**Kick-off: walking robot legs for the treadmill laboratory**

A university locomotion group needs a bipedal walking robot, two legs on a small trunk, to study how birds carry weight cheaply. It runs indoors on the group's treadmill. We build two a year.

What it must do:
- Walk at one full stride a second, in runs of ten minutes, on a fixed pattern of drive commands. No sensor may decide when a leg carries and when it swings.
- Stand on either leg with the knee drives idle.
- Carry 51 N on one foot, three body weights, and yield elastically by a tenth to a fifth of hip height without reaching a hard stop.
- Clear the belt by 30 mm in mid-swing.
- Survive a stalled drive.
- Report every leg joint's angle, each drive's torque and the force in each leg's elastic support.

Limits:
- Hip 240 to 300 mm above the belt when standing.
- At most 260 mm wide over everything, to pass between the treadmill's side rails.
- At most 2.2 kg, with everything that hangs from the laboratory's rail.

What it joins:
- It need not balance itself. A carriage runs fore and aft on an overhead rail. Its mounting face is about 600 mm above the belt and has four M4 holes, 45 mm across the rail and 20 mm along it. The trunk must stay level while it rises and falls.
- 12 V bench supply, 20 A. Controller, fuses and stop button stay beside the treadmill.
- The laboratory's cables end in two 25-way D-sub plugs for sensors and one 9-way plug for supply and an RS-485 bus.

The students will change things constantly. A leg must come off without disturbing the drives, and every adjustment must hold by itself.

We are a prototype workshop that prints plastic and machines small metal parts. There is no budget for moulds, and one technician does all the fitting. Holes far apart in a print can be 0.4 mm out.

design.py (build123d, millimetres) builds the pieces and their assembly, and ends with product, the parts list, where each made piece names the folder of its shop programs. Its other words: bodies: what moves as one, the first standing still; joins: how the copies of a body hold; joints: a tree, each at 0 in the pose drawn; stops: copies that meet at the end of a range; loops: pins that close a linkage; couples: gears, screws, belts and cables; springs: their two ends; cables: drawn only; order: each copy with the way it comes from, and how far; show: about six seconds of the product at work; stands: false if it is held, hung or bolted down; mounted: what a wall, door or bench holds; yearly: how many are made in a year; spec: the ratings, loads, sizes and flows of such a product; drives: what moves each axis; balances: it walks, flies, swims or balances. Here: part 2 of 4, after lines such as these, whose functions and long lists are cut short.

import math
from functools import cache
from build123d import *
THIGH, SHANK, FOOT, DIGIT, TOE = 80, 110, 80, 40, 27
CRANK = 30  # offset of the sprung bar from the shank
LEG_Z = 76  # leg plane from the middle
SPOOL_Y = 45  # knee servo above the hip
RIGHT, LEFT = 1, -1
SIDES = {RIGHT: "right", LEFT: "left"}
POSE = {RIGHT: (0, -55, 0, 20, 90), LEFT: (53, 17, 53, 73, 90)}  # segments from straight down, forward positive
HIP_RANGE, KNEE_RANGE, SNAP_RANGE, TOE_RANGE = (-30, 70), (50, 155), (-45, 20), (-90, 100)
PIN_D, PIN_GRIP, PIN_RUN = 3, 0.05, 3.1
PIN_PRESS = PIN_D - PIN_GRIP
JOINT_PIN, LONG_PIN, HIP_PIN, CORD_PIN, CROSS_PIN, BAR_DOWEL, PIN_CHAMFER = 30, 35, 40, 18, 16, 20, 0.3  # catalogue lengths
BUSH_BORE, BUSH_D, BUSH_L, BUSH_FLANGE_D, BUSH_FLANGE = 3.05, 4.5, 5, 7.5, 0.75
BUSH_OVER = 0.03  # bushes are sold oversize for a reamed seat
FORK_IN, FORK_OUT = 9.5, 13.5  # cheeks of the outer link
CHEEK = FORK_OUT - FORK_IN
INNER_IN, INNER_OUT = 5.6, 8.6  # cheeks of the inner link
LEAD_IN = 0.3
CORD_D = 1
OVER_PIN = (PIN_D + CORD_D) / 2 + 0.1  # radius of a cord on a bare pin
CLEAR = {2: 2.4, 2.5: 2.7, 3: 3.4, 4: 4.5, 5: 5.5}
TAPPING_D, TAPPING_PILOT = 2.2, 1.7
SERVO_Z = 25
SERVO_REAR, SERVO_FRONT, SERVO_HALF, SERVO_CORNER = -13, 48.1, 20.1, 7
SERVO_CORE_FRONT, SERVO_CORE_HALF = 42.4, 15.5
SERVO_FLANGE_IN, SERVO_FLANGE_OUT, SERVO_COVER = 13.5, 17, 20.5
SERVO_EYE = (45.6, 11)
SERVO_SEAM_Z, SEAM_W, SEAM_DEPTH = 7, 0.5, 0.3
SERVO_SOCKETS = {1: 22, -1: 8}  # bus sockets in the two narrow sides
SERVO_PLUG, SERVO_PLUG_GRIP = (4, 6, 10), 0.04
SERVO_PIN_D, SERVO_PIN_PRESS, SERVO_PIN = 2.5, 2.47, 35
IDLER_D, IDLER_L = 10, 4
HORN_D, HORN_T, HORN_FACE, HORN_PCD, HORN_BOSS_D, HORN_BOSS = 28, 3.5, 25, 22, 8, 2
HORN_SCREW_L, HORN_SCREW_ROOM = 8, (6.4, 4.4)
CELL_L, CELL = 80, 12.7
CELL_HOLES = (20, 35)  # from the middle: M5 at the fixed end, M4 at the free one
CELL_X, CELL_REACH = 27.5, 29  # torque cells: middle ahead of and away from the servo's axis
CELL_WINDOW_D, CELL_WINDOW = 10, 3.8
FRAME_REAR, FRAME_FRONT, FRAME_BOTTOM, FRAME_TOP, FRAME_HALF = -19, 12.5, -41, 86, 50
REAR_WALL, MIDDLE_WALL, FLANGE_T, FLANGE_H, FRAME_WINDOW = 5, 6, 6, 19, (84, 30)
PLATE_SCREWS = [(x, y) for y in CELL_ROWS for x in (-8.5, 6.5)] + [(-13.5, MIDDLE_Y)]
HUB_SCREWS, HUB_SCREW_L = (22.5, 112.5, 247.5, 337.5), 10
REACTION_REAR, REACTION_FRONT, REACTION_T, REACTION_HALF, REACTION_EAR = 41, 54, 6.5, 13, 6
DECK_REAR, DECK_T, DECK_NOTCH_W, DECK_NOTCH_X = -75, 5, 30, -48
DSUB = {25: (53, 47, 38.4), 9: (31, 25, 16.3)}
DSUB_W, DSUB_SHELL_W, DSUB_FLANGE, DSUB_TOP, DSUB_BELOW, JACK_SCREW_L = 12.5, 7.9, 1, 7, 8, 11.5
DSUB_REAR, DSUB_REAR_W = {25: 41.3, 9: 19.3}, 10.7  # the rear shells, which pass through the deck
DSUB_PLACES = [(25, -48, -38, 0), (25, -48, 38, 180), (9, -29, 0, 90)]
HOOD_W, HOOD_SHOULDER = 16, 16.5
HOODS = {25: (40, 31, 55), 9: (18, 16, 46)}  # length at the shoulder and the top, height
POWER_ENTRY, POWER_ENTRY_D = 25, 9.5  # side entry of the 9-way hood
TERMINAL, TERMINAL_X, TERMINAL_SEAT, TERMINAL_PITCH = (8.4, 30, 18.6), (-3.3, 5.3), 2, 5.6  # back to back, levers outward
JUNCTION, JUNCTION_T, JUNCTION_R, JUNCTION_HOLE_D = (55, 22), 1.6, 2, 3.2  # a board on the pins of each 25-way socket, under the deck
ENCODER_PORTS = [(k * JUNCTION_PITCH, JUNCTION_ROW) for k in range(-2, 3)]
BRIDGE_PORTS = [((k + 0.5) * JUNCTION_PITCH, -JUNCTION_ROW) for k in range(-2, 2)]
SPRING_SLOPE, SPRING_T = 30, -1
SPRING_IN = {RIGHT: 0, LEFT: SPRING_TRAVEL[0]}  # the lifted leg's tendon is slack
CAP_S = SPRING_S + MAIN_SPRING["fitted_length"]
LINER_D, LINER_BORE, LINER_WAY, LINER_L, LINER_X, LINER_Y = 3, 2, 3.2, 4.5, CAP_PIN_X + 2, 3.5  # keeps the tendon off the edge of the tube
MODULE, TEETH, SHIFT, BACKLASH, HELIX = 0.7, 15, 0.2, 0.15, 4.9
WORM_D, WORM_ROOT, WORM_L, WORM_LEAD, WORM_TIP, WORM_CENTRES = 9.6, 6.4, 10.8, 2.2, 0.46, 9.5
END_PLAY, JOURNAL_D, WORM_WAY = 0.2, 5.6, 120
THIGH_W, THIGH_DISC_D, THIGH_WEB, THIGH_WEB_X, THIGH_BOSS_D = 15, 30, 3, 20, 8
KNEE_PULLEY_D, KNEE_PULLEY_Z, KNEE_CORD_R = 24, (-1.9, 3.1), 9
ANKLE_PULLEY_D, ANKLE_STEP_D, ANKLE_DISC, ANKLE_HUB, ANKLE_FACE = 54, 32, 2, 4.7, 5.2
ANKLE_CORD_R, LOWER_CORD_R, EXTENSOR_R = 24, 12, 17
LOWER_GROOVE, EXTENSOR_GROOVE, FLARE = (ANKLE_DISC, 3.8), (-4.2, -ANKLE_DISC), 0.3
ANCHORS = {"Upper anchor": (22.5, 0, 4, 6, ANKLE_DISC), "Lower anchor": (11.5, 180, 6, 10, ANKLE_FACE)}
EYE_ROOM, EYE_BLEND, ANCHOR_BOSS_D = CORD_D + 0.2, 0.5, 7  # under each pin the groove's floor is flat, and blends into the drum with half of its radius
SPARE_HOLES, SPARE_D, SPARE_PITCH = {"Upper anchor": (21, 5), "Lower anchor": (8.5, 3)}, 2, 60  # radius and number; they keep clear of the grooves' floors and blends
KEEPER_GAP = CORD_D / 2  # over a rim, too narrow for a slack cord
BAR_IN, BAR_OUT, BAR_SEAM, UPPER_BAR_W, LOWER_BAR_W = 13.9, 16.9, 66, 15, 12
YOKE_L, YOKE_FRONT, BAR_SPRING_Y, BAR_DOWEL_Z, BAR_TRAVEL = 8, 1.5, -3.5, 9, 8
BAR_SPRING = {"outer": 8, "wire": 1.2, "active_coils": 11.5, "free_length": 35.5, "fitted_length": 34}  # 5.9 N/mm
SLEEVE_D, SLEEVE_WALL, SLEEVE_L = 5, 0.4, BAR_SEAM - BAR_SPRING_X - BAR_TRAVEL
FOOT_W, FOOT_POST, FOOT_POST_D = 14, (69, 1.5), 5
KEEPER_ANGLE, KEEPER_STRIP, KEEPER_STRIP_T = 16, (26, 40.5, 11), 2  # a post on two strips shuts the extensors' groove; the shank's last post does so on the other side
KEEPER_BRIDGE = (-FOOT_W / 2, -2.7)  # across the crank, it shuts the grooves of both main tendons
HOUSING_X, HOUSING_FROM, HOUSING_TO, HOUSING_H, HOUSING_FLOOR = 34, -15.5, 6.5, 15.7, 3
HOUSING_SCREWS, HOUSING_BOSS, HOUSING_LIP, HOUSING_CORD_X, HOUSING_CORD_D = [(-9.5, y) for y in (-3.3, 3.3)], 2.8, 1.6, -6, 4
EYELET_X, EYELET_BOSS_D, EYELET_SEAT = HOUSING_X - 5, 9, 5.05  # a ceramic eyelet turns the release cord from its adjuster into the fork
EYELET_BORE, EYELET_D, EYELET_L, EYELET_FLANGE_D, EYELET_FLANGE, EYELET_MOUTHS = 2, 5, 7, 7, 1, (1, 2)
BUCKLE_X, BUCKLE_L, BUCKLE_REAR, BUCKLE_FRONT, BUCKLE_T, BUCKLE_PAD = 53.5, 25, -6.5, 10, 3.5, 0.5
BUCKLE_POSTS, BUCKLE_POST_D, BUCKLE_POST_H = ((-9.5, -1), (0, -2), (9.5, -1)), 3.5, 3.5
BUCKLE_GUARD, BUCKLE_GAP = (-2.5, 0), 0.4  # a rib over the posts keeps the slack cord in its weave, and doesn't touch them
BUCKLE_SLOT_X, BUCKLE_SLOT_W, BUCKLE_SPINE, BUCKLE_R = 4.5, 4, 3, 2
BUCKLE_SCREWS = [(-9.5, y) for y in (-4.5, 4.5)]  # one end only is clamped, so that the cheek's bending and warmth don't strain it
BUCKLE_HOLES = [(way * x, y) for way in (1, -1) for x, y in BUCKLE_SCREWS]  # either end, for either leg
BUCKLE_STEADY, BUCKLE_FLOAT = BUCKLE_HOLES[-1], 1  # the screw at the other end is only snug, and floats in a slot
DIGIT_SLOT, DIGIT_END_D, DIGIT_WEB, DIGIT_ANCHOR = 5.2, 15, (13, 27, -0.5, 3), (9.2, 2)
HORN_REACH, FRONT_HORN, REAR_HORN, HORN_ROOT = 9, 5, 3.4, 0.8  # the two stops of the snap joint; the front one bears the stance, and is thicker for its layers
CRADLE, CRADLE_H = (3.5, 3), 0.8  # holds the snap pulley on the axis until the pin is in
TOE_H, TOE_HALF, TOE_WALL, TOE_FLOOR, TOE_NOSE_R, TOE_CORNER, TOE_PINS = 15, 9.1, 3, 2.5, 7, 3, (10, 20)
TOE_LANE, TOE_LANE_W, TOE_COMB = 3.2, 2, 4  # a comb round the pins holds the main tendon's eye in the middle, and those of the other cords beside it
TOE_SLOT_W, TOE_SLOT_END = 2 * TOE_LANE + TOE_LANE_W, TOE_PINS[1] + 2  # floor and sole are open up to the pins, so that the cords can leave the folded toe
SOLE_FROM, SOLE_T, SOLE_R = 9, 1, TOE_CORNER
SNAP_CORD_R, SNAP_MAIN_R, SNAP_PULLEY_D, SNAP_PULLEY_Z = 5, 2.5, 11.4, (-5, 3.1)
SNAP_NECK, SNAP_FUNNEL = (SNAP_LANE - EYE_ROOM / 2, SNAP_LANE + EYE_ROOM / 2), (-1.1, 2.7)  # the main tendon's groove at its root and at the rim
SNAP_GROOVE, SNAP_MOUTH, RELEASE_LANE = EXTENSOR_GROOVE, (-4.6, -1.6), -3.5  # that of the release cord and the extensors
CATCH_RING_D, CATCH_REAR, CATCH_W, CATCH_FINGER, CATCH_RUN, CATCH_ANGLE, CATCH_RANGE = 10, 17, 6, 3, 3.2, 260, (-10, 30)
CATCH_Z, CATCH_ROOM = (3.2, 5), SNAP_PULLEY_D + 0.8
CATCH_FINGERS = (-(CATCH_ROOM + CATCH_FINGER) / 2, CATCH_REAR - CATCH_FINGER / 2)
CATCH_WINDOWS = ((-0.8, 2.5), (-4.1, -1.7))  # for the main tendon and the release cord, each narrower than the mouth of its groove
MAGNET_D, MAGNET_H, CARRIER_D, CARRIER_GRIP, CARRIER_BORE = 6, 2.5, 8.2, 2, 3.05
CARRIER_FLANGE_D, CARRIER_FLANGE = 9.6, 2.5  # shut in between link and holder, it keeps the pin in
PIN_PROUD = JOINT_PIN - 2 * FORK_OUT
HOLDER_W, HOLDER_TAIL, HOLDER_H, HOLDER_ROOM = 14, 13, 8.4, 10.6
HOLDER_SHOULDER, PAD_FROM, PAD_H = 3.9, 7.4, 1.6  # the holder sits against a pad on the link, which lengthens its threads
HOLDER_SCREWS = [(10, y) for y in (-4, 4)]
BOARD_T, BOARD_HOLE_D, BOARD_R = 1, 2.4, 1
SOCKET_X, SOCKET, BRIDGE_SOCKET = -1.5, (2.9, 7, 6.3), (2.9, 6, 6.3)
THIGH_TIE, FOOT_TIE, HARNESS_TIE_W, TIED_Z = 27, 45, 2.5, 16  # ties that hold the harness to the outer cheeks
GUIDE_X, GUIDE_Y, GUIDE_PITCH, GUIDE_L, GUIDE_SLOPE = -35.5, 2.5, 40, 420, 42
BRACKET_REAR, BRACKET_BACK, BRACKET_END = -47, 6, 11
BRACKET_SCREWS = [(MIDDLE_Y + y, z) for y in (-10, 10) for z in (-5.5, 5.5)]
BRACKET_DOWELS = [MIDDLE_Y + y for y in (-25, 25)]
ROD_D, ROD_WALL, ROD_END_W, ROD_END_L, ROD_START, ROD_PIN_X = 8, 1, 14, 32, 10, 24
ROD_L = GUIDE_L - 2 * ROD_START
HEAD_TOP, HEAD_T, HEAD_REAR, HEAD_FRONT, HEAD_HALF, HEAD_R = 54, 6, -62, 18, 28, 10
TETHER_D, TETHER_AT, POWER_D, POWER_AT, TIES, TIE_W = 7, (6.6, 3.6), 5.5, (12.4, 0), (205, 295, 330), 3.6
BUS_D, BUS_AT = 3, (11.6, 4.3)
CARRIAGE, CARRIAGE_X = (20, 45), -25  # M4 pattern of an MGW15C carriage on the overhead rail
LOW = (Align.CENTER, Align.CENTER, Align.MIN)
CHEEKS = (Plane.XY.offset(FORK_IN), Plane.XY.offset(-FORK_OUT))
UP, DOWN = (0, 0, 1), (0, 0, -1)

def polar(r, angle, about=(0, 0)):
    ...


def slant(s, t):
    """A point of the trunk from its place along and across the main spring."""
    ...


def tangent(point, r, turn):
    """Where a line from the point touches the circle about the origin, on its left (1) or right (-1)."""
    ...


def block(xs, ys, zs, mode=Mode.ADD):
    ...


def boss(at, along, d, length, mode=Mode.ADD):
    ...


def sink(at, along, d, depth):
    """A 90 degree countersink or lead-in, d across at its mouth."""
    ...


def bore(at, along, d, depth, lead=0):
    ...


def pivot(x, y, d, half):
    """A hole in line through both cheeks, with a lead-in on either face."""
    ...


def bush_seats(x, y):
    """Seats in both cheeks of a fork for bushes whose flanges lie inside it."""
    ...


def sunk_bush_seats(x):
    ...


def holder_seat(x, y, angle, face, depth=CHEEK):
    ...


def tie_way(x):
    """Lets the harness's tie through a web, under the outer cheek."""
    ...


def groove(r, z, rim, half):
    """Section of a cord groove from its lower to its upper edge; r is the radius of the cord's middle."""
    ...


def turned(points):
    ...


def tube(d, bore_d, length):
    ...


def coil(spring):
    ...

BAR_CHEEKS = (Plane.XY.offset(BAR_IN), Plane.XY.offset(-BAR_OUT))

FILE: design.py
def make_lower_bar():
    with BuildPart() as bar:
        with BuildSketch(*BAR_CHEEKS):
            with Locations((SHANK, 0)):
                Rectangle(SHANK - BAR_SEAM, LOWER_BAR_W, align=(Align.MAX, Align.CENTER))
                Circle(LOWER_BAR_W / 2)
        extrude(amount=BAR_OUT - BAR_IN)
        with BuildSketch() as yoke:
            with Locations((BAR_SEAM, YOKE_FRONT)):
                Rectangle(YOKE_L, UPPER_BAR_W / 2 + YOKE_FRONT, align=(Align.MIN, Align.MAX))
            chamfer(yoke.vertices().group_by(Axis.X)[-1].sort_by(Axis.Y)[-1], 1)
        extrude(amount=BAR_IN, both=True)
        pivot(SHANK, 0, PIN_PRESS, BAR_OUT)
        bore((BAR_SEAM, BAR_SPRING_Y, 0), (1, 0, 0), CLEAR[4], YOKE_L)
        bore((BAR_SEAM + YOKE_L, BAR_SPRING_Y, 0), (-1, 0, 0), 5, 6, LEAD_IN)
        for z in (-BAR_DOWEL_Z, BAR_DOWEL_Z):
            bore((BAR_SEAM, BAR_SPRING_Y, z), (1, 0, 0), PIN_PRESS, YOKE_L, LEAD_IN)
    return bar.part


def make_stop_sleeve():
    """Guides the sprung bar's screw and stops its washer before the spring goes solid."""
    return tube(SLEEVE_D, SLEEVE_D - 2 * SLEEVE_WALL, SLEEVE_L)


def make_bar_spring():
    return coil(BAR_SPRING)


def make_knee_pulley():
    r, (low, top) = KNEE_PULLEY_D / 2, KNEE_PULLEY_Z
    with BuildPart() as pulley:
        with BuildSketch(Plane.XZ):
            Polygon((0, low), (r, low), *groove(KNEE_CORD_R, 0, r, CORD_D), (r, top), (0, top), align=None)
        revolve(axis=Axis.Z)
        bore((0, 0, top), DOWN, BUSH_FLANGE_D + 0.4, BUSH_FLANGE)  # its bush lies flush
        bore((0, 0, top - BUSH_FLANGE), DOWN, BUSH_D, top - low, LEAD_IN)
    return pulley.part


def drum_floor(anchor, cord_r):
    """The floor of a main tendon's groove: round, but for the flat that lets its eye pass under the anchor pin."""
    root, (radius, angle, d, *_) = cord_r - CORD_D / 2, ANCHORS[anchor]
    with BuildSketch() as floor:
        Circle(root)
        with Locations(polar(radius - d / 2 - EYE_ROOM, angle)):
            Rectangle(root, 2 * root, rotation=angle, align=(Align.MIN, Align.CENTER), mode=Mode.SUBTRACT)
        fillet(floor.edges().filter_by(GeomType.LINE).vertices(), EYE_BLEND * cord_r)
    return floor.sketch


def make_ankle_pulley():
    """Three radii: the extensors' on the inner side, the upper main tendon's, and the lower main tendon's at half of it.
    The extensors lift off their drum as the leg folds, so their groove goes on to the rim."""
    r, step, core, slit = ANKLE_PULLEY_D / 2, ANKLE_STEP_D / 2, EXTENSOR_R - CORD_D / 2, EYE_ROOM / 2
    (low, top), wall = EXTENSOR_GROOVE, LOWER_GROOVE[1]
    upper, lower = drum_floor("Upper anchor", ANKLE_CORD_R), drum_floor("Lower anchor", LOWER_CORD_R)
    with BuildPart() as pulley:
        with BuildSketch(Plane.XZ):
            Polygon((0, -ANKLE_FACE), (r, -ANKLE_FACE), (r, low - FLARE), (r - 1, low), (core, low), (core, top), (r, top), (r, -CORD_D), (ANKLE_CORD_R, -slit), (0, -slit), align=None)
            Polygon((0, slit), (ANKLE_CORD_R, slit), (r, CORD_D), (r, ANKLE_DISC), (0, ANKLE_DISC), align=None)
            Polygon((0, wall), (step - 1, wall), (step, wall + FLARE), (step, ANKLE_FACE), (0, ANKLE_FACE), align=None)
        revolve(axis=Axis.Z)
        extrude(upper, amount=slit, both=True)
        extrude(Plane.XY.offset(ANKLE_DISC) * lower, amount=wall - ANKLE_DISC)
        boss((*polar(*ANCHORS["Upper anchor"][:2]), low), UP, ANCHOR_BOSS_D, top - low)
        for way in (1, -1):
            bore((0, 0, way * ANKLE_HUB), (0, 0, way), BUSH_FLANGE_D + 0.4, ANKLE_FACE - ANKLE_HUB)
        pivot(0, 0, BUSH_D, ANKLE_HUB)
        for anchor, (radius, angle, d, _, end) in ANCHORS.items():
            bore((*polar(radius, angle), end), DOWN, d - PIN_GRIP, end + ANKLE_FACE, LEAD_IN)
            ring, count = SPARE_HOLES[anchor]
            with PolarLocations(ring, count, angle + 180 - SPARE_PITCH * (count - 1) / 2, SPARE_PITCH * count):
                Hole(SPARE_D / 2)
    return pulley.part


KEEPER_POST = polar(ANKLE_PULLEY_D / 2 + KEEPER_GAP + FOOT_POST_D / 2, KEEPER_ANGLE)
BUCKLE_TOP = BUCKLE_PAD - FORK_IN + BUCKLE_T + BUCKLE_POST_H


@cache
def make_foot_segment_right():
    start, end, high = KEEPER_STRIP
    with BuildPart() as foot:
        with BuildSketch(*CHEEKS):
            with Locations(((FOOT - CRANK) / 2, 0)):
                SlotCenterToCenter(FOOT + CRANK, FOOT_W)
        extrude(amount=CHEEK)
        block((-CRANK - 6, -CRANK - 3), (-3, 2), (-FORK_IN, FORK_IN))
        with BuildSketch(CHEEKS[0], Plane.XY.offset(-FORK_IN - KEEPER_STRIP_T)) as strip:
            Polygon((start, 0), (end, 0), (end, high), (start, high), align=None)
            fillet(strip.vertices().group_by(Axis.Y)[-1], 2)
        extrude(amount=KEEPER_STRIP_T)
        for spot in (KEEPER_POST, FOOT_POST):
            boss((*spot, -FORK_IN), UP, FOOT_POST_D, 2 * FORK_IN)
        for rim, z in ((ANKLE_PULLEY_D, -FORK_IN), (ANKLE_STEP_D, ANKLE_DISC + KEEPER_GAP)):  # the bridge, and its tongue over the small drum
            with BuildSketch(Plane.XY.offset(z)):
                with Locations((-CRANK, sum(KEEPER_BRIDGE) / 2)):
                    Rectangle(CRANK, KEEPER_BRIDGE[1] - KEEPER_BRIDGE[0], align=(Align.MIN, Align.CENTER))
                Circle(rim / 2 + KEEPER_GAP, mode=Mode.SUBTRACT)
            extrude(amount=FORK_IN - z)
        for (x, _), rear in ((BUCKLE_SCREWS[0], -FOOT_W / 2), (BUCKLE_STEADY, 1.5)):
            block((BUCKLE_X + x - 3, BUCKLE_X + x + 3), (rear, FOOT_W / 2), (-FORK_IN, BUCKLE_PAD - FORK_IN))
        with BuildSketch(Plane((BUCKLE_X, 0, -FORK_OUT))):
            with Locations(*BUCKLE_SCREWS):
                Circle(CLEAR[2] / 2)
            with Locations(BUCKLE_STEADY):
                SlotCenterToCenter(BUCKLE_FLOAT, CLEAR[2])
        extrude(amount=CHEEK + BUCKLE_PAD, mode=Mode.SUBTRACT)
        block((BUCKLE_X - BUCKLE_L / 2, BUCKLE_X + BUCKLE_L / 2), BUCKLE_GUARD, (BUCKLE_TOP + BUCKLE_GAP, FORK_IN))
        tie_way(FOOT_TIE)
        sunk_bush_seats(-CRANK)
        for x in (0, FOOT):
            bush_seats(x, 0)
            holder_seat(x, 0, 180, FORK_OUT)
        boss((EYELET_X, 0, -FORK_IN), UP, EYELET_BOSS_D, HOUSING_BOSS)
        for x, y in HOUSING_SCREWS:
            boss((HOUSING_X + x, y, -FORK_IN), UP, FOOT_POST_D, HOUSING_BOSS)
            bore((HOUSING_X + x, y, -FORK_OUT), UP, TAPPING_PILOT, CHEEK + HOUSING_BOSS)
        bore((EYELET_X, 0, HOUSING_BOSS - FORK_IN), DOWN, EYELET_SEAT, CHEEK + HOUSING_BOSS, LEAD_IN)
    return foot.part


def make_foot_segment_left():
    return mirror(make_foot_segment_right(), Plane.XY)


@cache
def make_first_digit_right():
    """Its two horns meet the edges of the foot segment: the front one in stance, the rear one when the foot has folded."""
    front, rear, r = 90 - SNAP_RANGE[1], -90 - SNAP_RANGE[0], FOOT_W / 2
    apex = polar(r / math.cos(math.radians((front - rear) / 2)), (front + rear) / 2)
    horns = [[polar(HORN_REACH, normal + turn, polar(out, normal)) for out in (r, r + thick)] for normal, turn, thick in ((front, 90, FRONT_HORN), (rear, -90, REAR_HORN))]
    raised = polar(TOE_H / 2, TOE_RANGE[1] + 90, (DIGIT, 0))
    with BuildPart() as digit:
        with BuildSketch(Plane.XY.offset(DIGIT_SLOT), Plane.XY.offset(-FORK_OUT)) as side:
            Polygon(*horns[1], (DIGIT - 10, -DIGIT_END_D / 2), (DIGIT, -DIGIT_END_D / 2), (DIGIT, DIGIT_END_D / 2), *horns[0][::-1], polar(r - 2, front + 75), polar(r - 2, rear - 75), align=None)
            fillet([v for v in side.vertices() if any(math.dist((v.X, v.Y), horn[1]) < 0.01 for horn in horns)], 1.5)
            Circle(r - 0.5)
            with Locations((DIGIT, 0)):
                Circle(DIGIT_END_D / 2)
        extrude(amount=FORK_OUT - DIGIT_SLOT)
        block(DIGIT_WEB[:2], DIGIT_WEB[2:], (-DIGIT_SLOT, DIGIT_SLOT))
        with BuildSketch(Plane.XY.offset(INNER_OUT), Plane.XY.offset(-FORK_OUT)) as notch:  # V notches for the foot segment's cheeks
            Polygon(apex, polar(30, front + 90, polar(r, front)), polar(30, rear - 90, polar(r, rear)), align=None)
            fillet(notch.vertices().sort_by(Axis.X)[-1], 1)
            Circle(r + 0.4)
        extrude(amount=FORK_OUT - INNER_OUT, mode=Mode.SUBTRACT)
        for way in (1, -1):  # a chamfer in the root of each front horn
            with BuildSketch(Plane((*polar(r, front), 0), x_dir=(*polar(1, front), 0), z_dir=(*polar(1, front - 90), 0))):
                Polygon((0, way * INNER_OUT), (0, way * (INNER_OUT + HORN_ROOT)), (-HORN_ROOT, way * INNER_OUT), align=None)
            extrude(amount=-HORN_REACH / 2)
        with BuildSketch(Plane.XY.offset(-DIGIT_SLOT)):
            with Locations((CRADLE[0], 0)):
                Rectangle(DIGIT_WEB[0] - CRADLE[0], 2 * CRADLE[1], align=(Align.MIN, Align.CENTER))
            Circle(SNAP_PULLEY_D / 2 + END_PLAY, mode=Mode.SUBTRACT)
        extrude(amount=CRADLE_H)
        with BuildSketch():  # fork for the toe, whose floor stops it both ways
            Polygon((DIGIT - TOE_H / 2, -15), (DIGIT + 15, -15), (DIGIT + 15, 15), polar(16, TOE_RANGE[1], raised), raised, (DIGIT - TOE_H / 2, -2), align=None)
            with Locations((DIGIT, 0)):
                Circle(TOE_H / 2 + 0.4)
        extrude(amount=FORK_IN, both=True, mode=Mode.SUBTRACT)
        pivot(0, 0, PIN_PRESS, INNER_OUT)
        pivot(*DIGIT_ANCHOR, PIN_PRESS, INNER_OUT)
        pivot(DIGIT, 0, BUSH_D, FORK_OUT)
        holder_seat(DIGIT, 0, 180, FORK_OUT, CHEEK + 1)
    return digit.part


def make_first_digit_left():
    return mirror(make_first_digit_right(), Plane.XY)


def make_snap_pulley():  # brass, since the neck of the main tendon is too thin to print
    """The main tendon leaves its neck in every swing; wherever the catch lets it come back, it lands on a flank of the funnel."""
    r, neck, root, (low, top) = SNAP_PULLEY_D / 2, SNAP_MAIN_R - CORD_D / 2, SNAP_CORD_R - CORD_D / 2, SNAP_PULLEY_Z
    return turned([(PIN_RUN / 2, low), (r, low), (r, SNAP_MOUTH[0]), (root, SNAP_GROOVE[0]), (root, SNAP_GROOVE[1]), (r, SNAP_MOUTH[1]),
                   (r, SNAP_FUNNEL[0]), (neck, SNAP_NECK[0]), (neck, SNAP_NECK[1]), (r, SNAP_FUNNEL[1]), (r, top), (PIN_RUN / 2 + LEAD_IN, top), (PIN_RUN / 2, top - LEAD_IN)])


def make_tendon_catch():
    """The rear arm has a window each for the slack main tendon and release cord; the front finger shuts the extensors' groove."""
    (under, face), across = CATCH_Z, (-CATCH_W / 2, CATCH_W / 2)
    with BuildPart() as catch:
        block((0, CATCH_FINGERS[1]), across, (-face, under))
        bore((0, 0, under), DOWN, CATCH_ROOM, face + under)
        for window in CATCH_WINDOWS:
            block((0, CATCH_FINGERS[1]), across, window, Mode.SUBTRACT)
        block(CATCH_FINGERS, across, CATCH_Z)
        boss((0, 0, face), DOWN, CATCH_RING_D, face - under)
        with BuildSketch():
            with Locations(*[(x, 0) for x in CATCH_FINGERS]):
                SlotOverall(CATCH_W, CATCH_FINGER, rotation=90)
        extrude(amount=face, both=True)
        bore((0, 0, face), DOWN, CATCH_RUN, face - under, LEAD_IN)
    return catch.part


def make_toe():
    half, comb, nose = TOE_H / 2, TOE_PINS[0] - TOE_COMB, TOE - TOE_WALL
    with BuildPart() as toe:
        with BuildSketch() as side:
            Rectangle(TOE, TOE_H, align=(Align.MIN, Align.CENTER))
            fillet(side.vertices().group_by(Axis.X)[-1].sort_by(Axis.Y)[-1], TOE_NOSE_R)
            Circle(half)
        extrude(amount=TOE_HALF, both=True)
        with BuildSketch(Plane.XZ):
            RectangleRounded(2 * TOE, 2 * TOE_HALF, TOE_CORNER)
        extrude(amount=half, both=True, mode=Mode.INTERSECT)
        with BuildSketch():  # channel for the cords, open above and behind
            Polygon((-half, -half), (1, -half), (1, TOE_FLOOR - half), (nose, TOE_FLOOR - half), (nose, 0), (TOE, 2), (TOE, half), (-half, half), align=None)
        extrude(amount=TOE_HALF - TOE_WALL, both=True, mode=Mode.SUBTRACT)
        block((0, comb), (-half, 0), (-TOE_SLOT_W / 2, TOE_SLOT_W / 2), Mode.SUBTRACT)
        block((comb, nose), (TOE_FLOOR - half, TOE_COMB), (TOE_WALL - TOE_HALF, TOE_HALF - TOE_WALL))
        for z, x in ((-TOE_LANE, TOE_PINS[0]), (0, TOE_PINS[1]), (TOE_LANE, TOE_PINS[0])):
            lane = (z - TOE_LANE_W / 2, z + TOE_LANE_W / 2)
            block((comb, nose), (TOE_FLOOR - half, TOE_COMB), lane, Mode.SUBTRACT)
            block((comb, x + TOE_SLOT_END - TOE_PINS[1]), (-half, 0), lane, Mode.SUBTRACT)
        for x in (0, *TOE_PINS):
            pivot(x, 0, PIN_PRESS, TOE_HALF)
    return toe.part


SOLE = (TOE - SOLE_FROM, 2 * TOE_HALF)


def make_sole():
    with BuildPart() as sole:
        with BuildSketch():
            RectangleRounded(*SOLE, SOLE_R)
            with Locations((-SOLE[0] / 2, 0)):
                SlotOverall(2 * (TOE_SLOT_END - SOLE_FROM), TOE_SLOT_W, mode=Mode.SUBTRACT)
        extrude(amount=SOLE_T)
    return sole.part


def make_buckle():
    """The release cord weaves through the posts on its three arms and bends the spine that carries the gauge, by some 6 microstrain a newton."""
    with BuildPart() as buckle:
        with BuildSketch():
            with Locations((0, (BUCKLE_REAR + BUCKLE_FRONT) / 2)):
                RectangleRounded(BUCKLE_L, BUCKLE_FRONT - BUCKLE_REAR, BUCKLE_R)
            with Locations((-BUCKLE_SLOT_X, BUCKLE_REAR), (BUCKLE_SLOT_X, BUCKLE_REAR)):
                SlotOverall(2 * (BUCKLE_FRONT - BUCKLE_SPINE - BUCKLE_REAR), BUCKLE_SLOT_W, rotation=90, mode=Mode.SUBTRACT)
            with Locations(*BUCKLE_HOLES):
                Circle(1, mode=Mode.SUBTRACT)  # M2
        extrude(amount=BUCKLE_T)
        for spot in BUCKLE_POSTS:
            boss((*spot, BUCKLE_T), UP, BUCKLE_POST_D, BUCKLE_POST_H)
    return buckle.part


# ======== Encoders
def holder_outline(hole_d):
    with BuildSketch() as outline:
        Rectangle(HOLDER_TAIL, HOLDER_W, align=(Align.MIN, Align.CENTER))
        fillet(outline.vertices().group_by(Axis.X)[-1], BOARD_R)
        Circle(HOLDER_W / 2)
        with Locations(*HOLDER_SCREWS):
            Circle(hole_d / 2, mode=Mode.SUBTRACT)
    return outline.sketch


def holder_room():
    """Room for the magnet's carrier, a shoulder over its flange, and room for the chip."""
    neck, room = CARRIER_D + 0.6, HOLDER_ROOM
    bore((0, 0, 0), UP, room, HOLDER_SHOULDER)
    bore((0, 0, 0), UP, neck, HOLDER_H)
    bore((0, 0, HOLDER_H), DOWN, room, 2.5)
    sink((0, 0, HOLDER_H - 2.5), DOWN, room, (room - neck) / 2)


def make_encoder_holder():
    outline = holder_outline(CLEAR[2])
    with BuildPart() as holder:
        extrude(outline, amount=HOLDER_H)
        block((PAD_FROM - 0.2, HOLDER_TAIL), (-HOLDER_W, HOLDER_W), (0, PAD_H), Mode.SUBTRACT)
        holder_room()
    return holder.part


def make_knee_holder():
    """Stands on the shank and reaches round the thigh and over the sprung bar."""
    outline = holder_outline(CLEAR[2])
    with BuildPart() as holder:
        extrude(outline, amount=HOLDER_H)
        extrude(outline, amount=INNER_OUT - FORK_OUT)
        block((-HOLDER_W, 6.5), (-HOLDER_W, HOLDER_W), (INNER_OUT - FORK_OUT, BAR_OUT - FORK_OUT + 0.5), Mode.SUBTRACT)
        bore((0, 0, INNER_OUT - FORK_OUT), UP, THIGH_W + 1, FORK_OUT - INNER_OUT + 0.5)
        holder_room()
    return holder.part


def make_encoder_board():
    outline = holder_outline(BOARD_HOLE_D)
    with BuildPart() as board:
        extrude(outline, amount=BOARD_T)
    return board.part


def make_magnet_carrier():
    with BuildPart() as carrier:
        boss((0, 0, -CARRIER_GRIP), UP, CARRIER_D, CARRIER_GRIP + MAGNET_H - 0.5)
        boss((0, 0, -CARRIER_GRIP), UP, CARRIER_FLANGE_D, CARRIER_FLANGE)
        bore((0, 0, -CARRIER_GRIP), UP, CARRIER_BORE, CARRIER_GRIP, LEAD_IN)
        bore((0, 0, 0), UP, MAGNET_D + 0.2, MAGNET_H)
    return carrier.part

# ======== Guide
def make_guide_bracket():
    low, top = GUIDE_Y - BRACKET_END, GUIDE_Y + GUIDE_PITCH + BRACKET_END
    with BuildPart() as bracket:
        with BuildSketch(*CHEEKS) as side:
            Polygon((BRACKET_REAR, low), (FRAME_REAR, low), (FRAME_REAR, top), (BRACKET_REAR, top), align=None)
            fillet(side.vertices().group_by(Axis.X)[0], BRACKET_END - 1)
        extrude(amount=CHEEK)
        block((FRAME_REAR - BRACKET_BACK, FRAME_REAR), (low, top), (-FORK_IN, FORK_IN))
        for y in (GUIDE_Y, GUIDE_Y + GUIDE_PITCH):
            bush_seats(GUIDE_X, y)
        for y, z in BRACKET_SCREWS:
            bore((FRAME_REAR, y, z), (-1, 0, 0), CLEAR[3], BRACKET_BACK)
        for y in BRACKET_DOWELS:
            bore((FRAME_REAR, y, 0), (-1, 0, 0), PIN_RUN, BRACKET_BACK, LEAD_IN)
    return bracket.part


def make_guide_head():
    """Hangs under the carriage of the overhead rail; built about its lower pivot."""
    under = HEAD_TOP - HEAD_T
    corner = (HEAD_REAR + 6, under)
    foot = tangent(corner, HEAD_R, 1)
    with BuildPart() as head:
        with BuildSketch(*CHEEKS):
            Polygon(corner, foot, (HEAD_R, 0), (HEAD_R, under), align=None)
            Circle(HEAD_R)
        extrude(amount=CHEEK)
        with BuildSketch():
            Polygon(corner, ((corner[0] + 3 * foot[0]) / 4, (corner[1] + 3 * foot[1]) / 4), (corner[0] / 3, under / 2), (corner[0] / 2, under), align=None)
        extrude(amount=FORK_IN, both=True)
        block((HEAD_REAR, HEAD_FRONT), (under, HEAD_TOP), (-HEAD_HALF, HEAD_HALF))
        for y in (0, GUIDE_PITCH):
            bush_seats(0, y)
        holder_seat(0, 0, 90, FORK_OUT)
        with Locations(Plane((CARRIAGE_X, HEAD_TOP, 0), x_dir=(1, 0, 0), z_dir=(0, 1, 0))):
            with GridLocations(*CARRIAGE, 2, 2):
                Hole(CLEAR[4] / 2, HEAD_T)
    return head.part


def make_rod_end():
    with BuildPart() as end:
        with BuildSketch() as side:
            Rectangle(ROD_END_L, ROD_END_W, align=(Align.MIN, Align.CENTER))
            chamfer(side.vertices().group_by(Axis.X)[-1], 1)
            Circle(ROD_END_W / 2)
        extrude(amount=INNER_OUT, both=True)
        pivot(0, 0, PIN_PRESS, INNER_OUT)
        bore((ROD_END_L, 0, 0), (-1, 0, 0), ROD_D + 0.2, ROD_END_L - ROD_START, 0.5)
        pivot(ROD_PIN_X, 0, PIN_PRESS, INNER_OUT)
    return end.part


def make_guide_rod():
    with BuildPart() as rod:
        with BuildSketch(Plane.YZ.offset(ROD_START)):
            Circle(ROD_D / 2)
            Circle(ROD_D / 2 - ROD_WALL, mode=Mode.SUBTRACT)
        extrude(amount=ROD_L)
        with Locations((ROD_PIN_X, 0, 0), (GUIDE_L - ROD_PIN_X, 0, 0)):
            Hole(PIN_RUN / 2)
    return rod.part


# ======== Bought parts
def pin(d, length, edge=PIN_CHAMFER):
    with BuildPart() as part:
        Cylinder(d / 2, length, align=LOW)
        chamfer(part.edges().filter_by(GeomType.CIRCLE), edge)
    return part.part


def make_servo_case():
    c = SERVO_CORNER
    with BuildPart() as case:
        with BuildSketch(Plane.XY.offset(SERVO_FLANGE_IN), Plane.XY.offset(-SERVO_FLANGE_OUT)) as flange:
            Polygon((SERVO_REAR, -SERVO_HALF), (SERVO_FRONT, -SERVO_HALF), (SERVO_FRONT, SERVO_HALF), (SERVO_REAR, SERVO_HALF), align=None)
            chamfer(flange.vertices(), c)
            with Locations(*[(x, way * y) for way in (1, -1) for x, y in (SERVO_EYE, (40, 17.3), (18, 17.3), (-4, 17.3))]):
                Circle(CLEAR[2.5] / 2, mode=Mode.SUBTRACT)
        extrude(amount=SERVO_FLANGE_OUT - SERVO_FLANGE_IN)
        for half, z in ((SERVO_CORE_HALF, SERVO_FLANGE_IN), (SERVO_CORE_HALF - 1.2, SERVO_COVER)):
            with BuildSketch() as body:
                Polygon((SERVO_REAR, -half), (SERVO_CORE_FRONT, -half), (SERVO_CORE_FRONT, half), (SERVO_REAR, half), align=None)
                chamfer(body.vertices().group_by(Axis.X)[0], 3)
            extrude(amount=z, both=True)
        chamfer(case.faces().sort_by(Axis.Z)[-1].edges() + case.faces().sort_by(Axis.Z)[0].edges(), 1)
        for z in (-SERVO_SEAM_Z, SERVO_SEAM_Z):  # seams between the three parts of the case
            with BuildSketch(Plane.XY.offset(z)):
                with Locations(((SERVO_REAR + SERVO_CORE_FRONT) / 2, 0)):
                    Rectangle(SERVO_CORE_FRONT - SERVO_REAR, 2 * SERVO_CORE_HALF)
                    Rectangle(SERVO_CORE_FRONT - SERVO_REAR - 2 * SEAM_DEPTH, 2 * (SERVO_CORE_HALF - SEAM_DEPTH), mode=Mode.SUBTRACT)
            extrude(amount=SEAM_W / 2, both=True, mode=Mode.SUBTRACT)
        block((20, 39), (-11, 11), (SERVO_COVER - 0.4, SERVO_COVER), Mode.SUBTRACT)
        boss((0, 0, -SERVO_COVER), DOWN, IDLER_D, IDLER_L)
        bore((0, 0, SERVO_COVER), DOWN, IDLER_D + 0.1, 8)
        long, high, wide = SERVO_PLUG
        for way, x in SERVO_SOCKETS.items():
            block((x - long / 2, x + long / 2), (way * SERVO_CORE_HALF, way * (SERVO_CORE_HALF - high / 2)), (SERVO_PLUG_GRIP / 2 - wide / 2, wide / 2 - SERVO_PLUG_GRIP / 2), Mode.SUBTRACT)
    return case.part


HORN_HOLES = [polar(HORN_PCD / 2, angle) for angle in range(0, 360, 45)]


def make_servo_horn():
    with BuildPart() as horn:
        boss((0, 0, SERVO_COVER - 8), UP, IDLER_D, HORN_FACE - SERVO_COVER + 8)
        boss((0, 0, HORN_FACE), DOWN, HORN_D, HORN_T)
        boss((0, 0, HORN_FACE), UP, HORN_BOSS_D, HORN_BOSS)
        bore((0, 0, HORN_FACE + HORN_BOSS), DOWN, 3, HORN_SCREW_L + 2)
        for spot in HORN_HOLES:
            bore((*spot, HORN_FACE), DOWN, 2.5, HORN_T)
    return horn.part


def make_load_cell():
    with BuildPart() as cell:
        Box(CELL_L, CELL, CELL)
        with GridLocations(2 * CELL_WINDOW, 0, 2, 1):
            Hole(CELL_WINDOW_D / 2)
        for x in CELL_HOLES:
            bore((-x, CELL / 2, 0), (0, -1, 0), 5, CELL)
            bore((x, CELL / 2, 0), (0, -1, 0), 4, CELL)
    return cell.part


def flanged_bush(bore_d, d, length, flange_d, flange):
    """The underside of the flange lies at z = 0."""
    r = (d + BUSH_OVER) / 2
    return turned([(bore_d / 2, flange - length), (r - 0.2, flange - length), (r, flange - length + 0.3), (r, 0), (flange_d / 2, 0), (flange_d / 2, flange), (bore_d / 2, flange)])


def dsub_shell(length, width):
    with BuildSketch() as shell:
        Trapezoid(length + 0.7, width, 80)
        fillet(shell.vertices(), 2)
    return shell.sketch


def dsub_socket(ways):
    flange, centres, length = DSUB[ways]
    shell, rear = dsub_shell(length, DSUB_SHELL_W), dsub_shell(DSUB_REAR[ways], DSUB_REAR_W)
    with BuildPart() as socket:
        with BuildSketch():
            RectangleRounded(flange, DSUB_W, 1)
            with GridLocations(centres, 0, 2, 1):
                Circle(1.6, mode=Mode.SUBTRACT)
        extrude(amount=DSUB_FLANGE)
        extrude(shell, amount=DSUB_TOP - 0.2)
        extrude(rear, amount=-DECK_T)
        if ways == 9:  # its solder cups; the pins of the 25-way sockets stand in their boards
            block((2 - length / 2, length / 2 - 2), (-2, 2), (-DSUB_BELOW, 0))
    return socket.part


def dsub_plug(ways):
    flange, centres, length = DSUB[ways]
    shoulder, top, height = HOODS[ways]
    outer, inner = dsub_shell(length + 1.4, DSUB_SHELL_W + 1.4), dsub_shell(length + 0.2, DSUB_SHELL_W + 0.2)
    with BuildPart() as plug:
        with BuildSketch(Plane.XZ) as face:
            half = [(flange / 2 + 0.5, DSUB_TOP), (flange / 2 + 0.5, HOOD_SHOULDER), (shoulder / 2, HOOD_SHOULDER), (shoulder / 2, HOOD_SHOULDER + 6), (top / 2, height)]
            Polygon(*half, *[(-x, z) for x, z in half[::-1]], align=None)
            fillet(face.vertices().group_by(Axis.Y)[-1], 2)
        extrude(amount=HOOD_W / 2, both=True)
        with BuildSketch(Plane.XZ):  # seam between the hood's halves
            with Locations((0, HOOD_SHOULDER)):
                Rectangle(flange, height, align=(Align.CENTER, Align.MIN))
            inside = [(x - SEAM_DEPTH, min(z, height - SEAM_DEPTH)) for x, z in half[2:]]
            Polygon(*inside, *[(-x, z) for x, z in inside[::-1]], align=None, mode=Mode.SUBTRACT)
        extrude(amount=SEAM_W / 2, both=True, mode=Mode.SUBTRACT)
        for way in (1, -1):
            for z in (height - 4, height - 7, height - 10):  # grip grooves
                block((3 - top / 2, top / 2 - 3), (way * HOOD_W / 2, way * (HOOD_W / 2 - 0.5)), (z - 0.6, z + 0.6), Mode.SUBTRACT)
            bore((way * centres / 2, 0, HOOD_SHOULDER), DOWN, 3.2, HOOD_SHOULDER)
        extrude(Plane.XY.offset(DSUB_FLANGE + 0.2) * outer, amount=DSUB_TOP - DSUB_FLANGE)
        extrude(inner, amount=DSUB_TOP, mode=Mode.SUBTRACT)
        if ways == 25:
            bore((0, 0, height), DOWN, 10, 10)
        else:
            bore((0, HOOD_W / 2, POWER_ENTRY), (0, -1, 0), POWER_ENTRY_D, 7)
    return plug.part


def make_jack_screw():
    with BuildPart() as screw:
        with BuildSketch():
            RegularPolygon(2.4, 6, major_radius=False, rotation=30)
        extrude(amount=DSUB_TOP - DSUB_FLANGE)
        boss((0, 0, 0), DOWN, 3, JACK_SCREW_L)
        bore((0, 0, DSUB_TOP - DSUB_FLANGE), DOWN, 3, 5.2)
    return screw.part


def make_terminal():
    long, wide, high = TERMINAL
    with BuildPart() as terminal:
        with BuildSketch():
            RectangleRounded(long, wide, 0.8)
        extrude(amount=high)
        for k in range(-2, 3):
            bore((0, k * TERMINAL_PITCH, high), DOWN, 4, 8)
        for k in range(4):  # gaps between the levers
            y = (k - 1.5) * TERMINAL_PITCH
            block((long / 2 - 1.5, long / 2), (y - 0.4, y + 0.4), (6, high), Mode.SUBTRACT)
    return terminal.part


def make_cable_tie():
    """Round the upper rod and the tether."""
    centres = [(0, 0), (TETHER_AT[0], -TETHER_AT[1]), (POWER_AT[0] - 1.2, 0), (BUS_AT[0] - 1.6, BUS_AT[1] - 1.9), TETHER_AT]
    with BuildPart() as tie:
        for r, mode in ((ROD_D / 2 + 1, Mode.ADD), (ROD_D / 2, Mode.SUBTRACT)):
            with BuildSketch(Plane.YZ):
                Polygon(*centres, align=None)
                offset(amount=r)
            extrude(amount=TIE_W / 2, both=True, mode=mode)
        block((-2.5, 2.5), (POWER_AT[0] + 3.1, POWER_AT[0] + 7), (-2.5, 2.5))
    return tie.part


def make_harness_tie():
    """Round a link's outer cheek and the wires on it."""
    half = [(THIGH_W / 2, FORK_IN), (THIGH_W / 2, FORK_OUT), (3, 2 * TIED_Z - FORK_OUT)]
    with BuildPart() as tie:
        with BuildSketch(Plane.YZ):
            Polygon(*half, *[(-y, z) for y, z in half[::-1]], align=None)
            offset(amount=1)
            Polygon(*half, *[(-y, z) for y, z in half[::-1]], align=None, mode=Mode.SUBTRACT)
        extrude(amount=HARNESS_TIE_W / 2, both=True)
        block((-2, 2), (-2, 2), (half[2][1] + 0.5, half[2][1] + 3.5))
    return tie.part


def make_cord_liner():
    return tube(LINER_D, LINER_BORE, LINER_L)


def make_eyelet():
    """The underside of the flange lies at z = 0."""
    inside, low = EYELET_BORE / 2, EYELET_FLANGE - EYELET_L
    with BuildPart() as eyelet:
        with BuildSketch(Plane.XZ) as section:
            Polygon((inside, low), (EYELET_D / 2, low), (EYELET_D / 2, 0), (EYELET_FLANGE_D / 2, 0), (EYELET_FLANGE_D / 2, EYELET_FLANGE), (inside, EYELET_FLANGE), align=None)
            for mouth, r in zip(section.vertices().group_by(Axis.X)[0].sort_by(Axis.Y), EYELET_MOUTHS):
                fillet(section.vertices().sort_by_distance(mouth)[0], r)
        revolve(axis=Axis.Z)
    return eyelet.part


def brick(long, wide, high):
    with BuildPart() as part:
        Box(long, wide, high, align=LOW)
    return part.part


HEADS = {"ISO4762": {2: (3.8, 2), 2.5: (4.5, 2.5), 3: (5.5, 3), 4: (7, 4), 5: (8.5, 5)}, "ISO7380": {3: (5.7, 1.65), 4: (7.6, 2.2)},
         "ISO10642": {4: (8.96, 2.48), 5: (11.2, 3.1)}, "ISO7045": {3: (5.6, 2.4)}, "TAPPING": {TAPPING_D: (4.2, 1.8)}}


def standard(name):
    """A standard part by its name, such as ISO4762 M3x10."""
    kind, size = name.split()
    d, length = ([float(v) for v in size.lstrip("M").split("x")] + [0])[:2]
    if kind == "MAGNET":
        return pin(d, length, 0.15)
    if kind == "INSERT":
        return turned([(d / 2, 0), (d / 2, -length), (d / 2 + 0.5, -length), (d / 2 + 0.5, 0)])
    if kind == "ISO7089":
        return tube(9, 4.3, 0.8)
    with BuildPart() as part:
        if kind == "ISO4032":
            with BuildSketch():
                RegularPolygon(2.75, 6, major_radius=False)
                Circle(d / 2, mode=Mode.SUBTRACT)
            extrude(amount=2.4)
        else:
            across, high = HEADS[kind][d]
            r = across / 2
            head = {"ISO4762": [(d / 2, 0), (r, 0), (r, 0.9 * high), (r - 0.1 * high, high)], "ISO10642": [(d / 2, -high), (r, 0)]}.get(kind, [(d / 2, 0), (r, 0), (r, 0.3 * high), (0.8 * r, 0.7 * high), (0.5 * r, high)])
            with BuildSketch(Plane.XZ):
                Polygon((0, -length), (d / 2, -length), *head, (0, head[-1][1]), align=None)
            revolve(axis=Axis.Z)
            with BuildSketch(Plane.XY.offset(head[-1][1])):
                RegularPolygon(d * (0.4 if kind == "ISO4762" else 0.3), 6, major_radius=False)
            extrude(amount=-0.55 * high, mode=Mode.SUBTRACT)
    return part.part


# ======== Where the pieces stand, and the order in which they go together
SEGMENTS = (THIGH, SHANK, FOOT, DIGIT)
LINKS = ("thigh", "shank", "foot", "digit", "toe")
TOE_HEIGHT = TOE_H / 2 + SOLE_T
HIP_HEIGHT = TOE_HEIGHT + sum(length * math.cos(math.radians(angle)) for length, angle in zip(SEGMENTS, POSE[RIGHT]))
TRUNK = Pos(0, 0, HIP_HEIGHT) * Location(Plane.XZ)
DECK = Pos(0, 0, HIP_HEIGHT + FRAME_TOP)
HEAD = TRUNK * Pos(*polar(GUIDE_L, 180 - GUIDE_SLOPE, (GUIDE_X, GUIDE_Y)))
RODS = {name: TRUNK * Pos(GUIDE_X, y) * Rot(0, 0, 180 - GUIDE_SLOPE) * Rot(180, 0, 0) for name, y in (("lower rod", GUIDE_Y), ("upper rod", GUIDE_Y + GUIDE_PITCH))}
AHEAD, BACK, ACROSS, AWAY = (1, 0, 0), (-1, 0, 0), (0, 1, 0), (0, -1, 0)
PLACES, JOINS, ORDER = {}, [], []
BODIES = {"guide head": []}
JOINTS, COUPLES, STOPS, LOOPS, SPRINGS, DRIVES, ADJUSTERS, ENCODERS, PORTS = [], [], [], [], [], [], {}, {}, {}


def point(frame, at=(0, 0, 0)):
    return (frame * Pos(*at)).position


def heading(frame, along):
    return point(frame, along) - point(frame)


def listed(vector):
    return [round(v, 4) for v in vector]


def facing(frame, at, along, x_dir=None):
    return frame * Location(Plane(at, x_dir=x_dir, z_dir=along))


def outward(side):
    return Rot(0 if side == RIGHT else 180, 0, 0)


def link(side, k):
    at = (0, 0)
    for length, angle in zip(SEGMENTS[:k], POSE[side]):
        at = polar(length, angle - 90, at)
    return TRUNK * Pos(*at, side * LEG_Z) * Rot(0, 0, POSE[side][k] - 90)


def bar_frame(side):
    return link(side, 0) * Pos(THIGH - CRANK, 0) * Rot(0, 0, POSE[side][1] - POSE[side][0])


def spring_frame(side, s, t=SPRING_T):
    return TRUNK * Pos(*slant(s, t), side * LEG_Z) * Rot(0, 0, -SPRING_SLOPE) * Rot(0, 180, 0)


def cap_frame(side):
    return spring_frame(side, CAP_S - SPRING_IN[side])


def servo_frame(side, y):
    return TRUNK * Pos(0, y, side * SERVO_Z) * outward(side)


def knee_angle(side):
    return 180 - POSE[side][0] + POSE[side][1]


def shifted(span, now):
    return [end - now for end in span]


def foot_angles(side):
    """Of the snap joint and of the toe, upward from straight."""
    return POSE[side][3] - POSE[side][2], POSE[side][4] - POSE[side][3]


def taut_length(*posts):
    """A cord that is wound on the first of the posts (place, radius) and ends at the last; it lifts off any that would bend it the wrong way."""
    runs = [(math.dist(a, b), ra - rb, math.atan2(b[1] - a[1], b[0] - a[0])) for (a, ra), (b, rb) in zip(posts, posts[1:])]
    ways = [way + math.asin(step / far) for far, step, way in runs]
    arcs = [r * math.remainder(after - before, math.tau) for (_, r), before, after in zip(posts[1:], ways, ways[1:])]
    if arcs and min(arcs) < 0:
        off = arcs.index(min(arcs)) + 1
        return taut_length(*posts[:off], *posts[off + 1:])
    return posts[0][1] * ways[0] + sum(arcs) + sum(math.sqrt(far**2 - step**2) for far, step, _ in runs)


def catch_turn(snap):
    """The tendon swings the catch halfway between foot segment and digit."""
    return min((SNAP_RANGE[1] - snap) / 2, CATCH_RANGE[1])


def lower_tendon(snap, toe):
    """Its length from the ankle pulley to the toe's front pin: over the snap pulley's neck, or inside the catch's finger once the foot folds."""
    joint = (FOOT, 0)
    tip, finger = polar(DIGIT, snap, joint), polar(CATCH_REAR - CATCH_FINGER, snap + CATCH_ANGLE + catch_turn(snap), joint)
    return taut_length(((0, 0), LOWER_CORD_R), (joint, SNAP_MAIN_R) if snap > 0 else (finger, -CORD_D / 2), (tip, OVER_PIN), (polar(TOE_PINS[1], snap + toe, tip), 0))


def pulley_turn(snap, toe):
    """How far the lower tendon has turned the ankle pulley on the foot segment, from where the standing right leg has it."""
    return math.degrees((lower_tendon(snap, toe) - lower_tendon(*foot_angles(RIGHT))) / LOWER_CORD_R)


def tendon_draw(thigh, knee, snap, toe):
    """How far the main tendon draws the spring in, from where the standing right leg has it; beyond the collar it is slack."""
    bend = (KNEE_CORD_R + ANKLE_CORD_R) * (knee_angle(RIGHT) - knee) + OVER_PIN * (POSE[RIGHT][0] - thigh) + ANKLE_CORD_R * pulley_turn(snap, toe)
    return math.radians(bend)


def copy(piece, body, place):
    PLACES.setdefault(piece, []).append(place)
    name = f"{piece}-{len(PLACES[piece])}"
    BODIES.setdefault(body, []).append(name)
    return name


def bring(steps, names, frame, *moves):
    """The next step: the copies come in along the moves, which lead from their place outward."""
    path = [heading(frame, move) for move in moves]
    way = {"path": [listed(move) for move in path]} if len(path) > 1 else {"from": listed(path[0].normalized()), "travel": round(path[0].length, 1)} if path else {}
    steps.append({"put": names, **way})


def put(steps, piece, body, place, *moves, **joins):
    name = copy(piece, body, place)
    bring(steps, [name], place, *moves)
    JOINS.extend([name, other, how] for how, other in joins.items())
    return name


def group(steps, name, inner, frame, *moves):
    steps.append({"group": name, "steps": inner})
    bring(steps, ["@" + name], frame, *moves)


def hinge(name, on, moves, frame, axis=UP, **words):
    JOINTS.append({"name": name, "type": "hinge", "on": on, "moves": moves, "at": listed(point(frame)), "axis": listed(heading(frame, axis)), **words})


def slide(name, on, moves, frame, axis, travel, ends, **words):
    JOINTS.append({"name": name, "type": "slide", "on": on, "moves": moves, "at": listed(point(frame)), "axis": listed(heading(frame, axis)), "range": list(travel), **words})
    STOPS.extend({"joint": name, "at": at, "between": pair} for at, pair in zip(travel, ends) if pair)


def tie_on(steps, piece, body, place, host):
    tie = copy(piece, body, place)
    steps.append({"put": [tie], "in_place": "tied"})
    JOINS.append([tie, host, "tie"])


def fork_bushes(steps, body, frame, at, host):
    """Two bushes go in from the inside of a fork."""
    for way in (1, -1):
        put(steps, "Bush", body, facing(frame, (*at, way * FORK_IN), (0, 0, -way), AHEAD), (0, 0, 6), (0, 70, 0), press=host)


def outer_bushes(steps, body, frame, x, face, host):
    for way in (1, -1):
        put(steps, "Bush", body, facing(frame, (x, 0, way * face), (0, 0, way)), (0, 0, 15), press=host)


def cross_pin(steps, piece, body, frame, at, length, host, side=RIGHT, start=None):
    start = -length / 2 if start is None else start
    return put(steps, piece, body, facing(frame, (*at, side * start), (0, 0, side)), (0, 0, length + 10), press=host)


def adjuster(steps, name, body, frame):
    """A worm with a screw in either end, and its wheel; the frame stands at the wheel, with X along its axle."""
    worm_frame = frame * Pos(0, -WORM_CENTRES)
    worm = copy("Worm", f"{name} worm", worm_frame * Rot(0, 0, 90))
    bring(steps, [worm], frame, (*polar(7, WORM_WAY), 0), (0, 25, 0))
    for way in (1, -1):
        put(steps, "Worm screw", f"{name} worm", facing(worm_frame, (0, 0, way * WORM_L / 2), (0, 0, way)), (0, 0, 15))
    wheel = put(steps, "Worm wheel", f"{name} wheel", facing(frame, (0, 0, 0), AHEAD, AWAY), (-20, 0, 0))
    hinge(f"{name} worm", body, f"{name} worm", worm_frame)
    hinge(f"{name} wheel", body, f"{name} wheel", frame, AHEAD)
    COUPLES.append({"follows": f"{name} wheel", "drive": f"{name} worm", "ratio": 1 / TEETH, "between": [wheel, worm]})
    ADJUSTERS[name] = (body, frame)


def encoder(steps, name, body, pin_body, frame, at, face, tail, side, pin_copy, holder="Encoder holder", screw="Encoder screw"):
    """A magnet on the pin's end, and over it the board on its holder, chip inward."""
    seat = facing(frame, (*at, side * face), (0, 0, side), (*polar(1, tail), 0))
    carrier = put(steps, "Magnet carrier", pin_body, seat * Pos(0, 0, PIN_PROUD), (0, 0, 10), glue=pin_copy)
    put(steps, "Magnet", pin_body, seat * Pos(0, 0, PIN_PROUD), (0, 0, 10), glue=carrier)
    put(steps, holder, body, seat, (0, 0, 20))
    back, inner = seat * Pos(0, 0, HOLDER_H + BOARD_T), []
    board = put(inner, "Encoder board", body, back * Rot(180, 0, 0))
    put(inner, "Encoder socket", body, back * Pos(SOCKET_X, 0), (0, 0, 10), solder=board)
    group(steps, f"{name} encoder", inner, seat, (0, 0, 10))
    for spot in HOLDER_SCREWS:
        put(steps, screw, body, back * Pos(*spot), (0, 0, 25))
    ENCODERS[name] = (body, back * Pos(SOCKET_X, 0, SOCKET[2]))


def servo_unit(side, y, body):
    """A servo with its torque cell and bracket slides into the frame from the front."""
    steps, servo = [], servo_frame(side, y)
    reaction = TRUNK * Pos(0, y, side * SERVO_Z) * Rot(0 if y else 180, 0, 0)
    put(steps, "Load cell", "trunk", reaction * Pos(CELL_X, CELL_REACH))
    bracket = put(steps, "Reaction bracket", "trunk", reaction, (0, -20, 0))
    put(steps, "Reaction screw", "trunk", facing(reaction, (CELL_X + CELL_HOLES[0], CELL_REACH - CELL / 2 - REACTION_T, 0), AWAY), (0, 0, 25))
    horn = servo * Rot(0, 0, 0 if y else side * (POSE[side][0] - 90) + HUB_SCREWS[0])
    pair = [copy("Servo case", "trunk", servo), copy("Servo horn", body, horn)]
    bring(steps, pair, reaction, (0, -30, 0))
    put(steps, "Horn screw", body, horn * Pos(0, 0, HORN_FACE + HORN_BOSS), (0, 0, 15))
    cross_pin(steps, "Servo pin", "trunk", reaction, SERVO_EYE, SERVO_PIN, bracket)
    put(steps, "Servo plug", "trunk", servo_plug(side, y), (0, 0, 15), press=pair[0])
    group(ORDER, f"{body} drive", steps, TRUNK, (90, 0, 0))
    return pair


def servo_plug(side, y):
    way = side * (-1 if y else 1)
    return facing(servo_frame(side, y), (SERVO_SOCKETS[way], way * (SERVO_CORE_HALF - SERVO_PLUG[1] / 2), 0), (0, way, 0), AHEAD)


def junction(steps, side, seat, socket):
    """The board with the keyed sockets of one leg's sensors comes up onto the pins of its 25-way socket."""
    inner, under = [], seat * Pos(0, 0, -DECK_T - JUNCTION_T) * Rot(0, 0, 180)  # its row of 13 holes under the wide side of the shell
    board = put(inner, "Junction board", "trunk", under)
    for piece, ports in (("Encoder socket", ENCODER_PORTS), ("Bridge socket", BRIDGE_PORTS)):
        places = [facing(under, (*port, 0), DOWN, ACROSS) for port in ports]
        for place in places:
            put(inner, piece, "trunk", place, (0, 0, 10), solder=board)
        PORTS[side, piece] = sorted((place * Pos(0, 0, SOCKET[2]) for place in places), key=lambda place: place.position.X)
    group(steps, f"{SIDES[side]} junction", inner, seat, (0, 0, -15))
    JOINS.append([socket, board, "solder"])


def trunk():
    frame = put(ORDER, "Frame", "trunk", TRUNK)
    for side in SIDES:
        for spot in PLATE_SCREWS:
            put(ORDER, "Insert M4", "trunk", facing(TRUNK, (*spot, side * FRAME_HALF), (0, 0, side)), (0, 0, 15), press=frame)
    for y, z in BRACKET_SCREWS:
        put(ORDER, "Insert M3", "trunk", facing(TRUNK, (FRAME_REAR, y, z), BACK), (0, 0, 15), press=frame)
    for y in BRACKET_DOWELS:
        put(ORDER, "Bracket dowel", "trunk", facing(TRUNK, (FRAME_REAR + REAR_WALL, y, 0), BACK), (0, 0, 20), press=frame)
    steps = []
    bracket = put(steps, "Guide bracket", "trunk", TRUNK)
    for y in (GUIDE_Y, GUIDE_Y + GUIDE_PITCH):
        for way in (1, -1):
            put(steps, "Bush", "trunk", facing(TRUNK, (GUIDE_X, y, way * FORK_IN), (0, 0, -way), BACK), (0, 0, 6), (30, 0, 0), press=bracket)
    group(ORDER, "guide bracket", steps, TRUNK, (-30, 0, 0))
    for y, z in BRACKET_SCREWS:
        put(ORDER, "Bracket screw", "trunk", facing(TRUNK, (FRAME_REAR - BRACKET_BACK, y, z), BACK), (0, 0, 40))
    servos = {(side, y): servo_unit(side, y, f"{word} {part}") for side, word in SIDES.items() for y, part in ((0, "thigh"), (SPOOL_Y, "spool"))}
    steps = []
    deck, top = put(steps, "Deck", "trunk", DECK), DECK * Pos(0, 0, DECK_T)
    for ways, x, y, angle in DSUB_PLACES:
        seat = top * Pos(x, y) * Rot(0, 0, angle)
        socket = put(steps, f"Socket {ways}", "trunk", seat, (0, 0, 20))
        if ways == 25:
            junction(steps, RIGHT if y < 0 else LEFT, seat, socket)
        for end in (-DSUB[ways][1] / 2, DSUB[ways][1] / 2):
            put(steps, "Jack screw", "trunk", seat * Pos(end, 0, DSUB_FLANGE), (0, 0, 20))
            put(steps, "Jack nut", "trunk", seat * Pos(end, 0, -DECK_T - JUNCTION_T * (ways == 25)) * Rot(180, 0, 30), (0, 0, 15))
    for x, angle in zip(TERMINAL_X, (180, 0)):
        put(steps, "Lever terminal", "trunk", top * Pos(x, 0, TERMINAL_SEAT) * Rot(0, 0, angle), (0, 0, 15), glue=deck)
    group(ORDER, "deck", steps, DECK, (0, 0, 30))
    for side in SIDES:
        for hole in CELL_HOLES:
            put(ORDER, "Deck screw", "trunk", top * Pos(CELL_X - hole, side * SERVO_Z), (0, 0, 45))
            put(ORDER, "Floor screw", "trunk", facing(TRUNK, (CELL_X - hole, FRAME_BOTTOM, side * SERVO_Z), AWAY), (0, 0, 25))
    return servos


def bearing(steps, body, seat, *moves):
    pair = [copy("Bearing inner ring", body, seat), copy("Bearing outer ring", "trunk", seat)]
    bring(steps, pair, seat, *moves)
    return pair
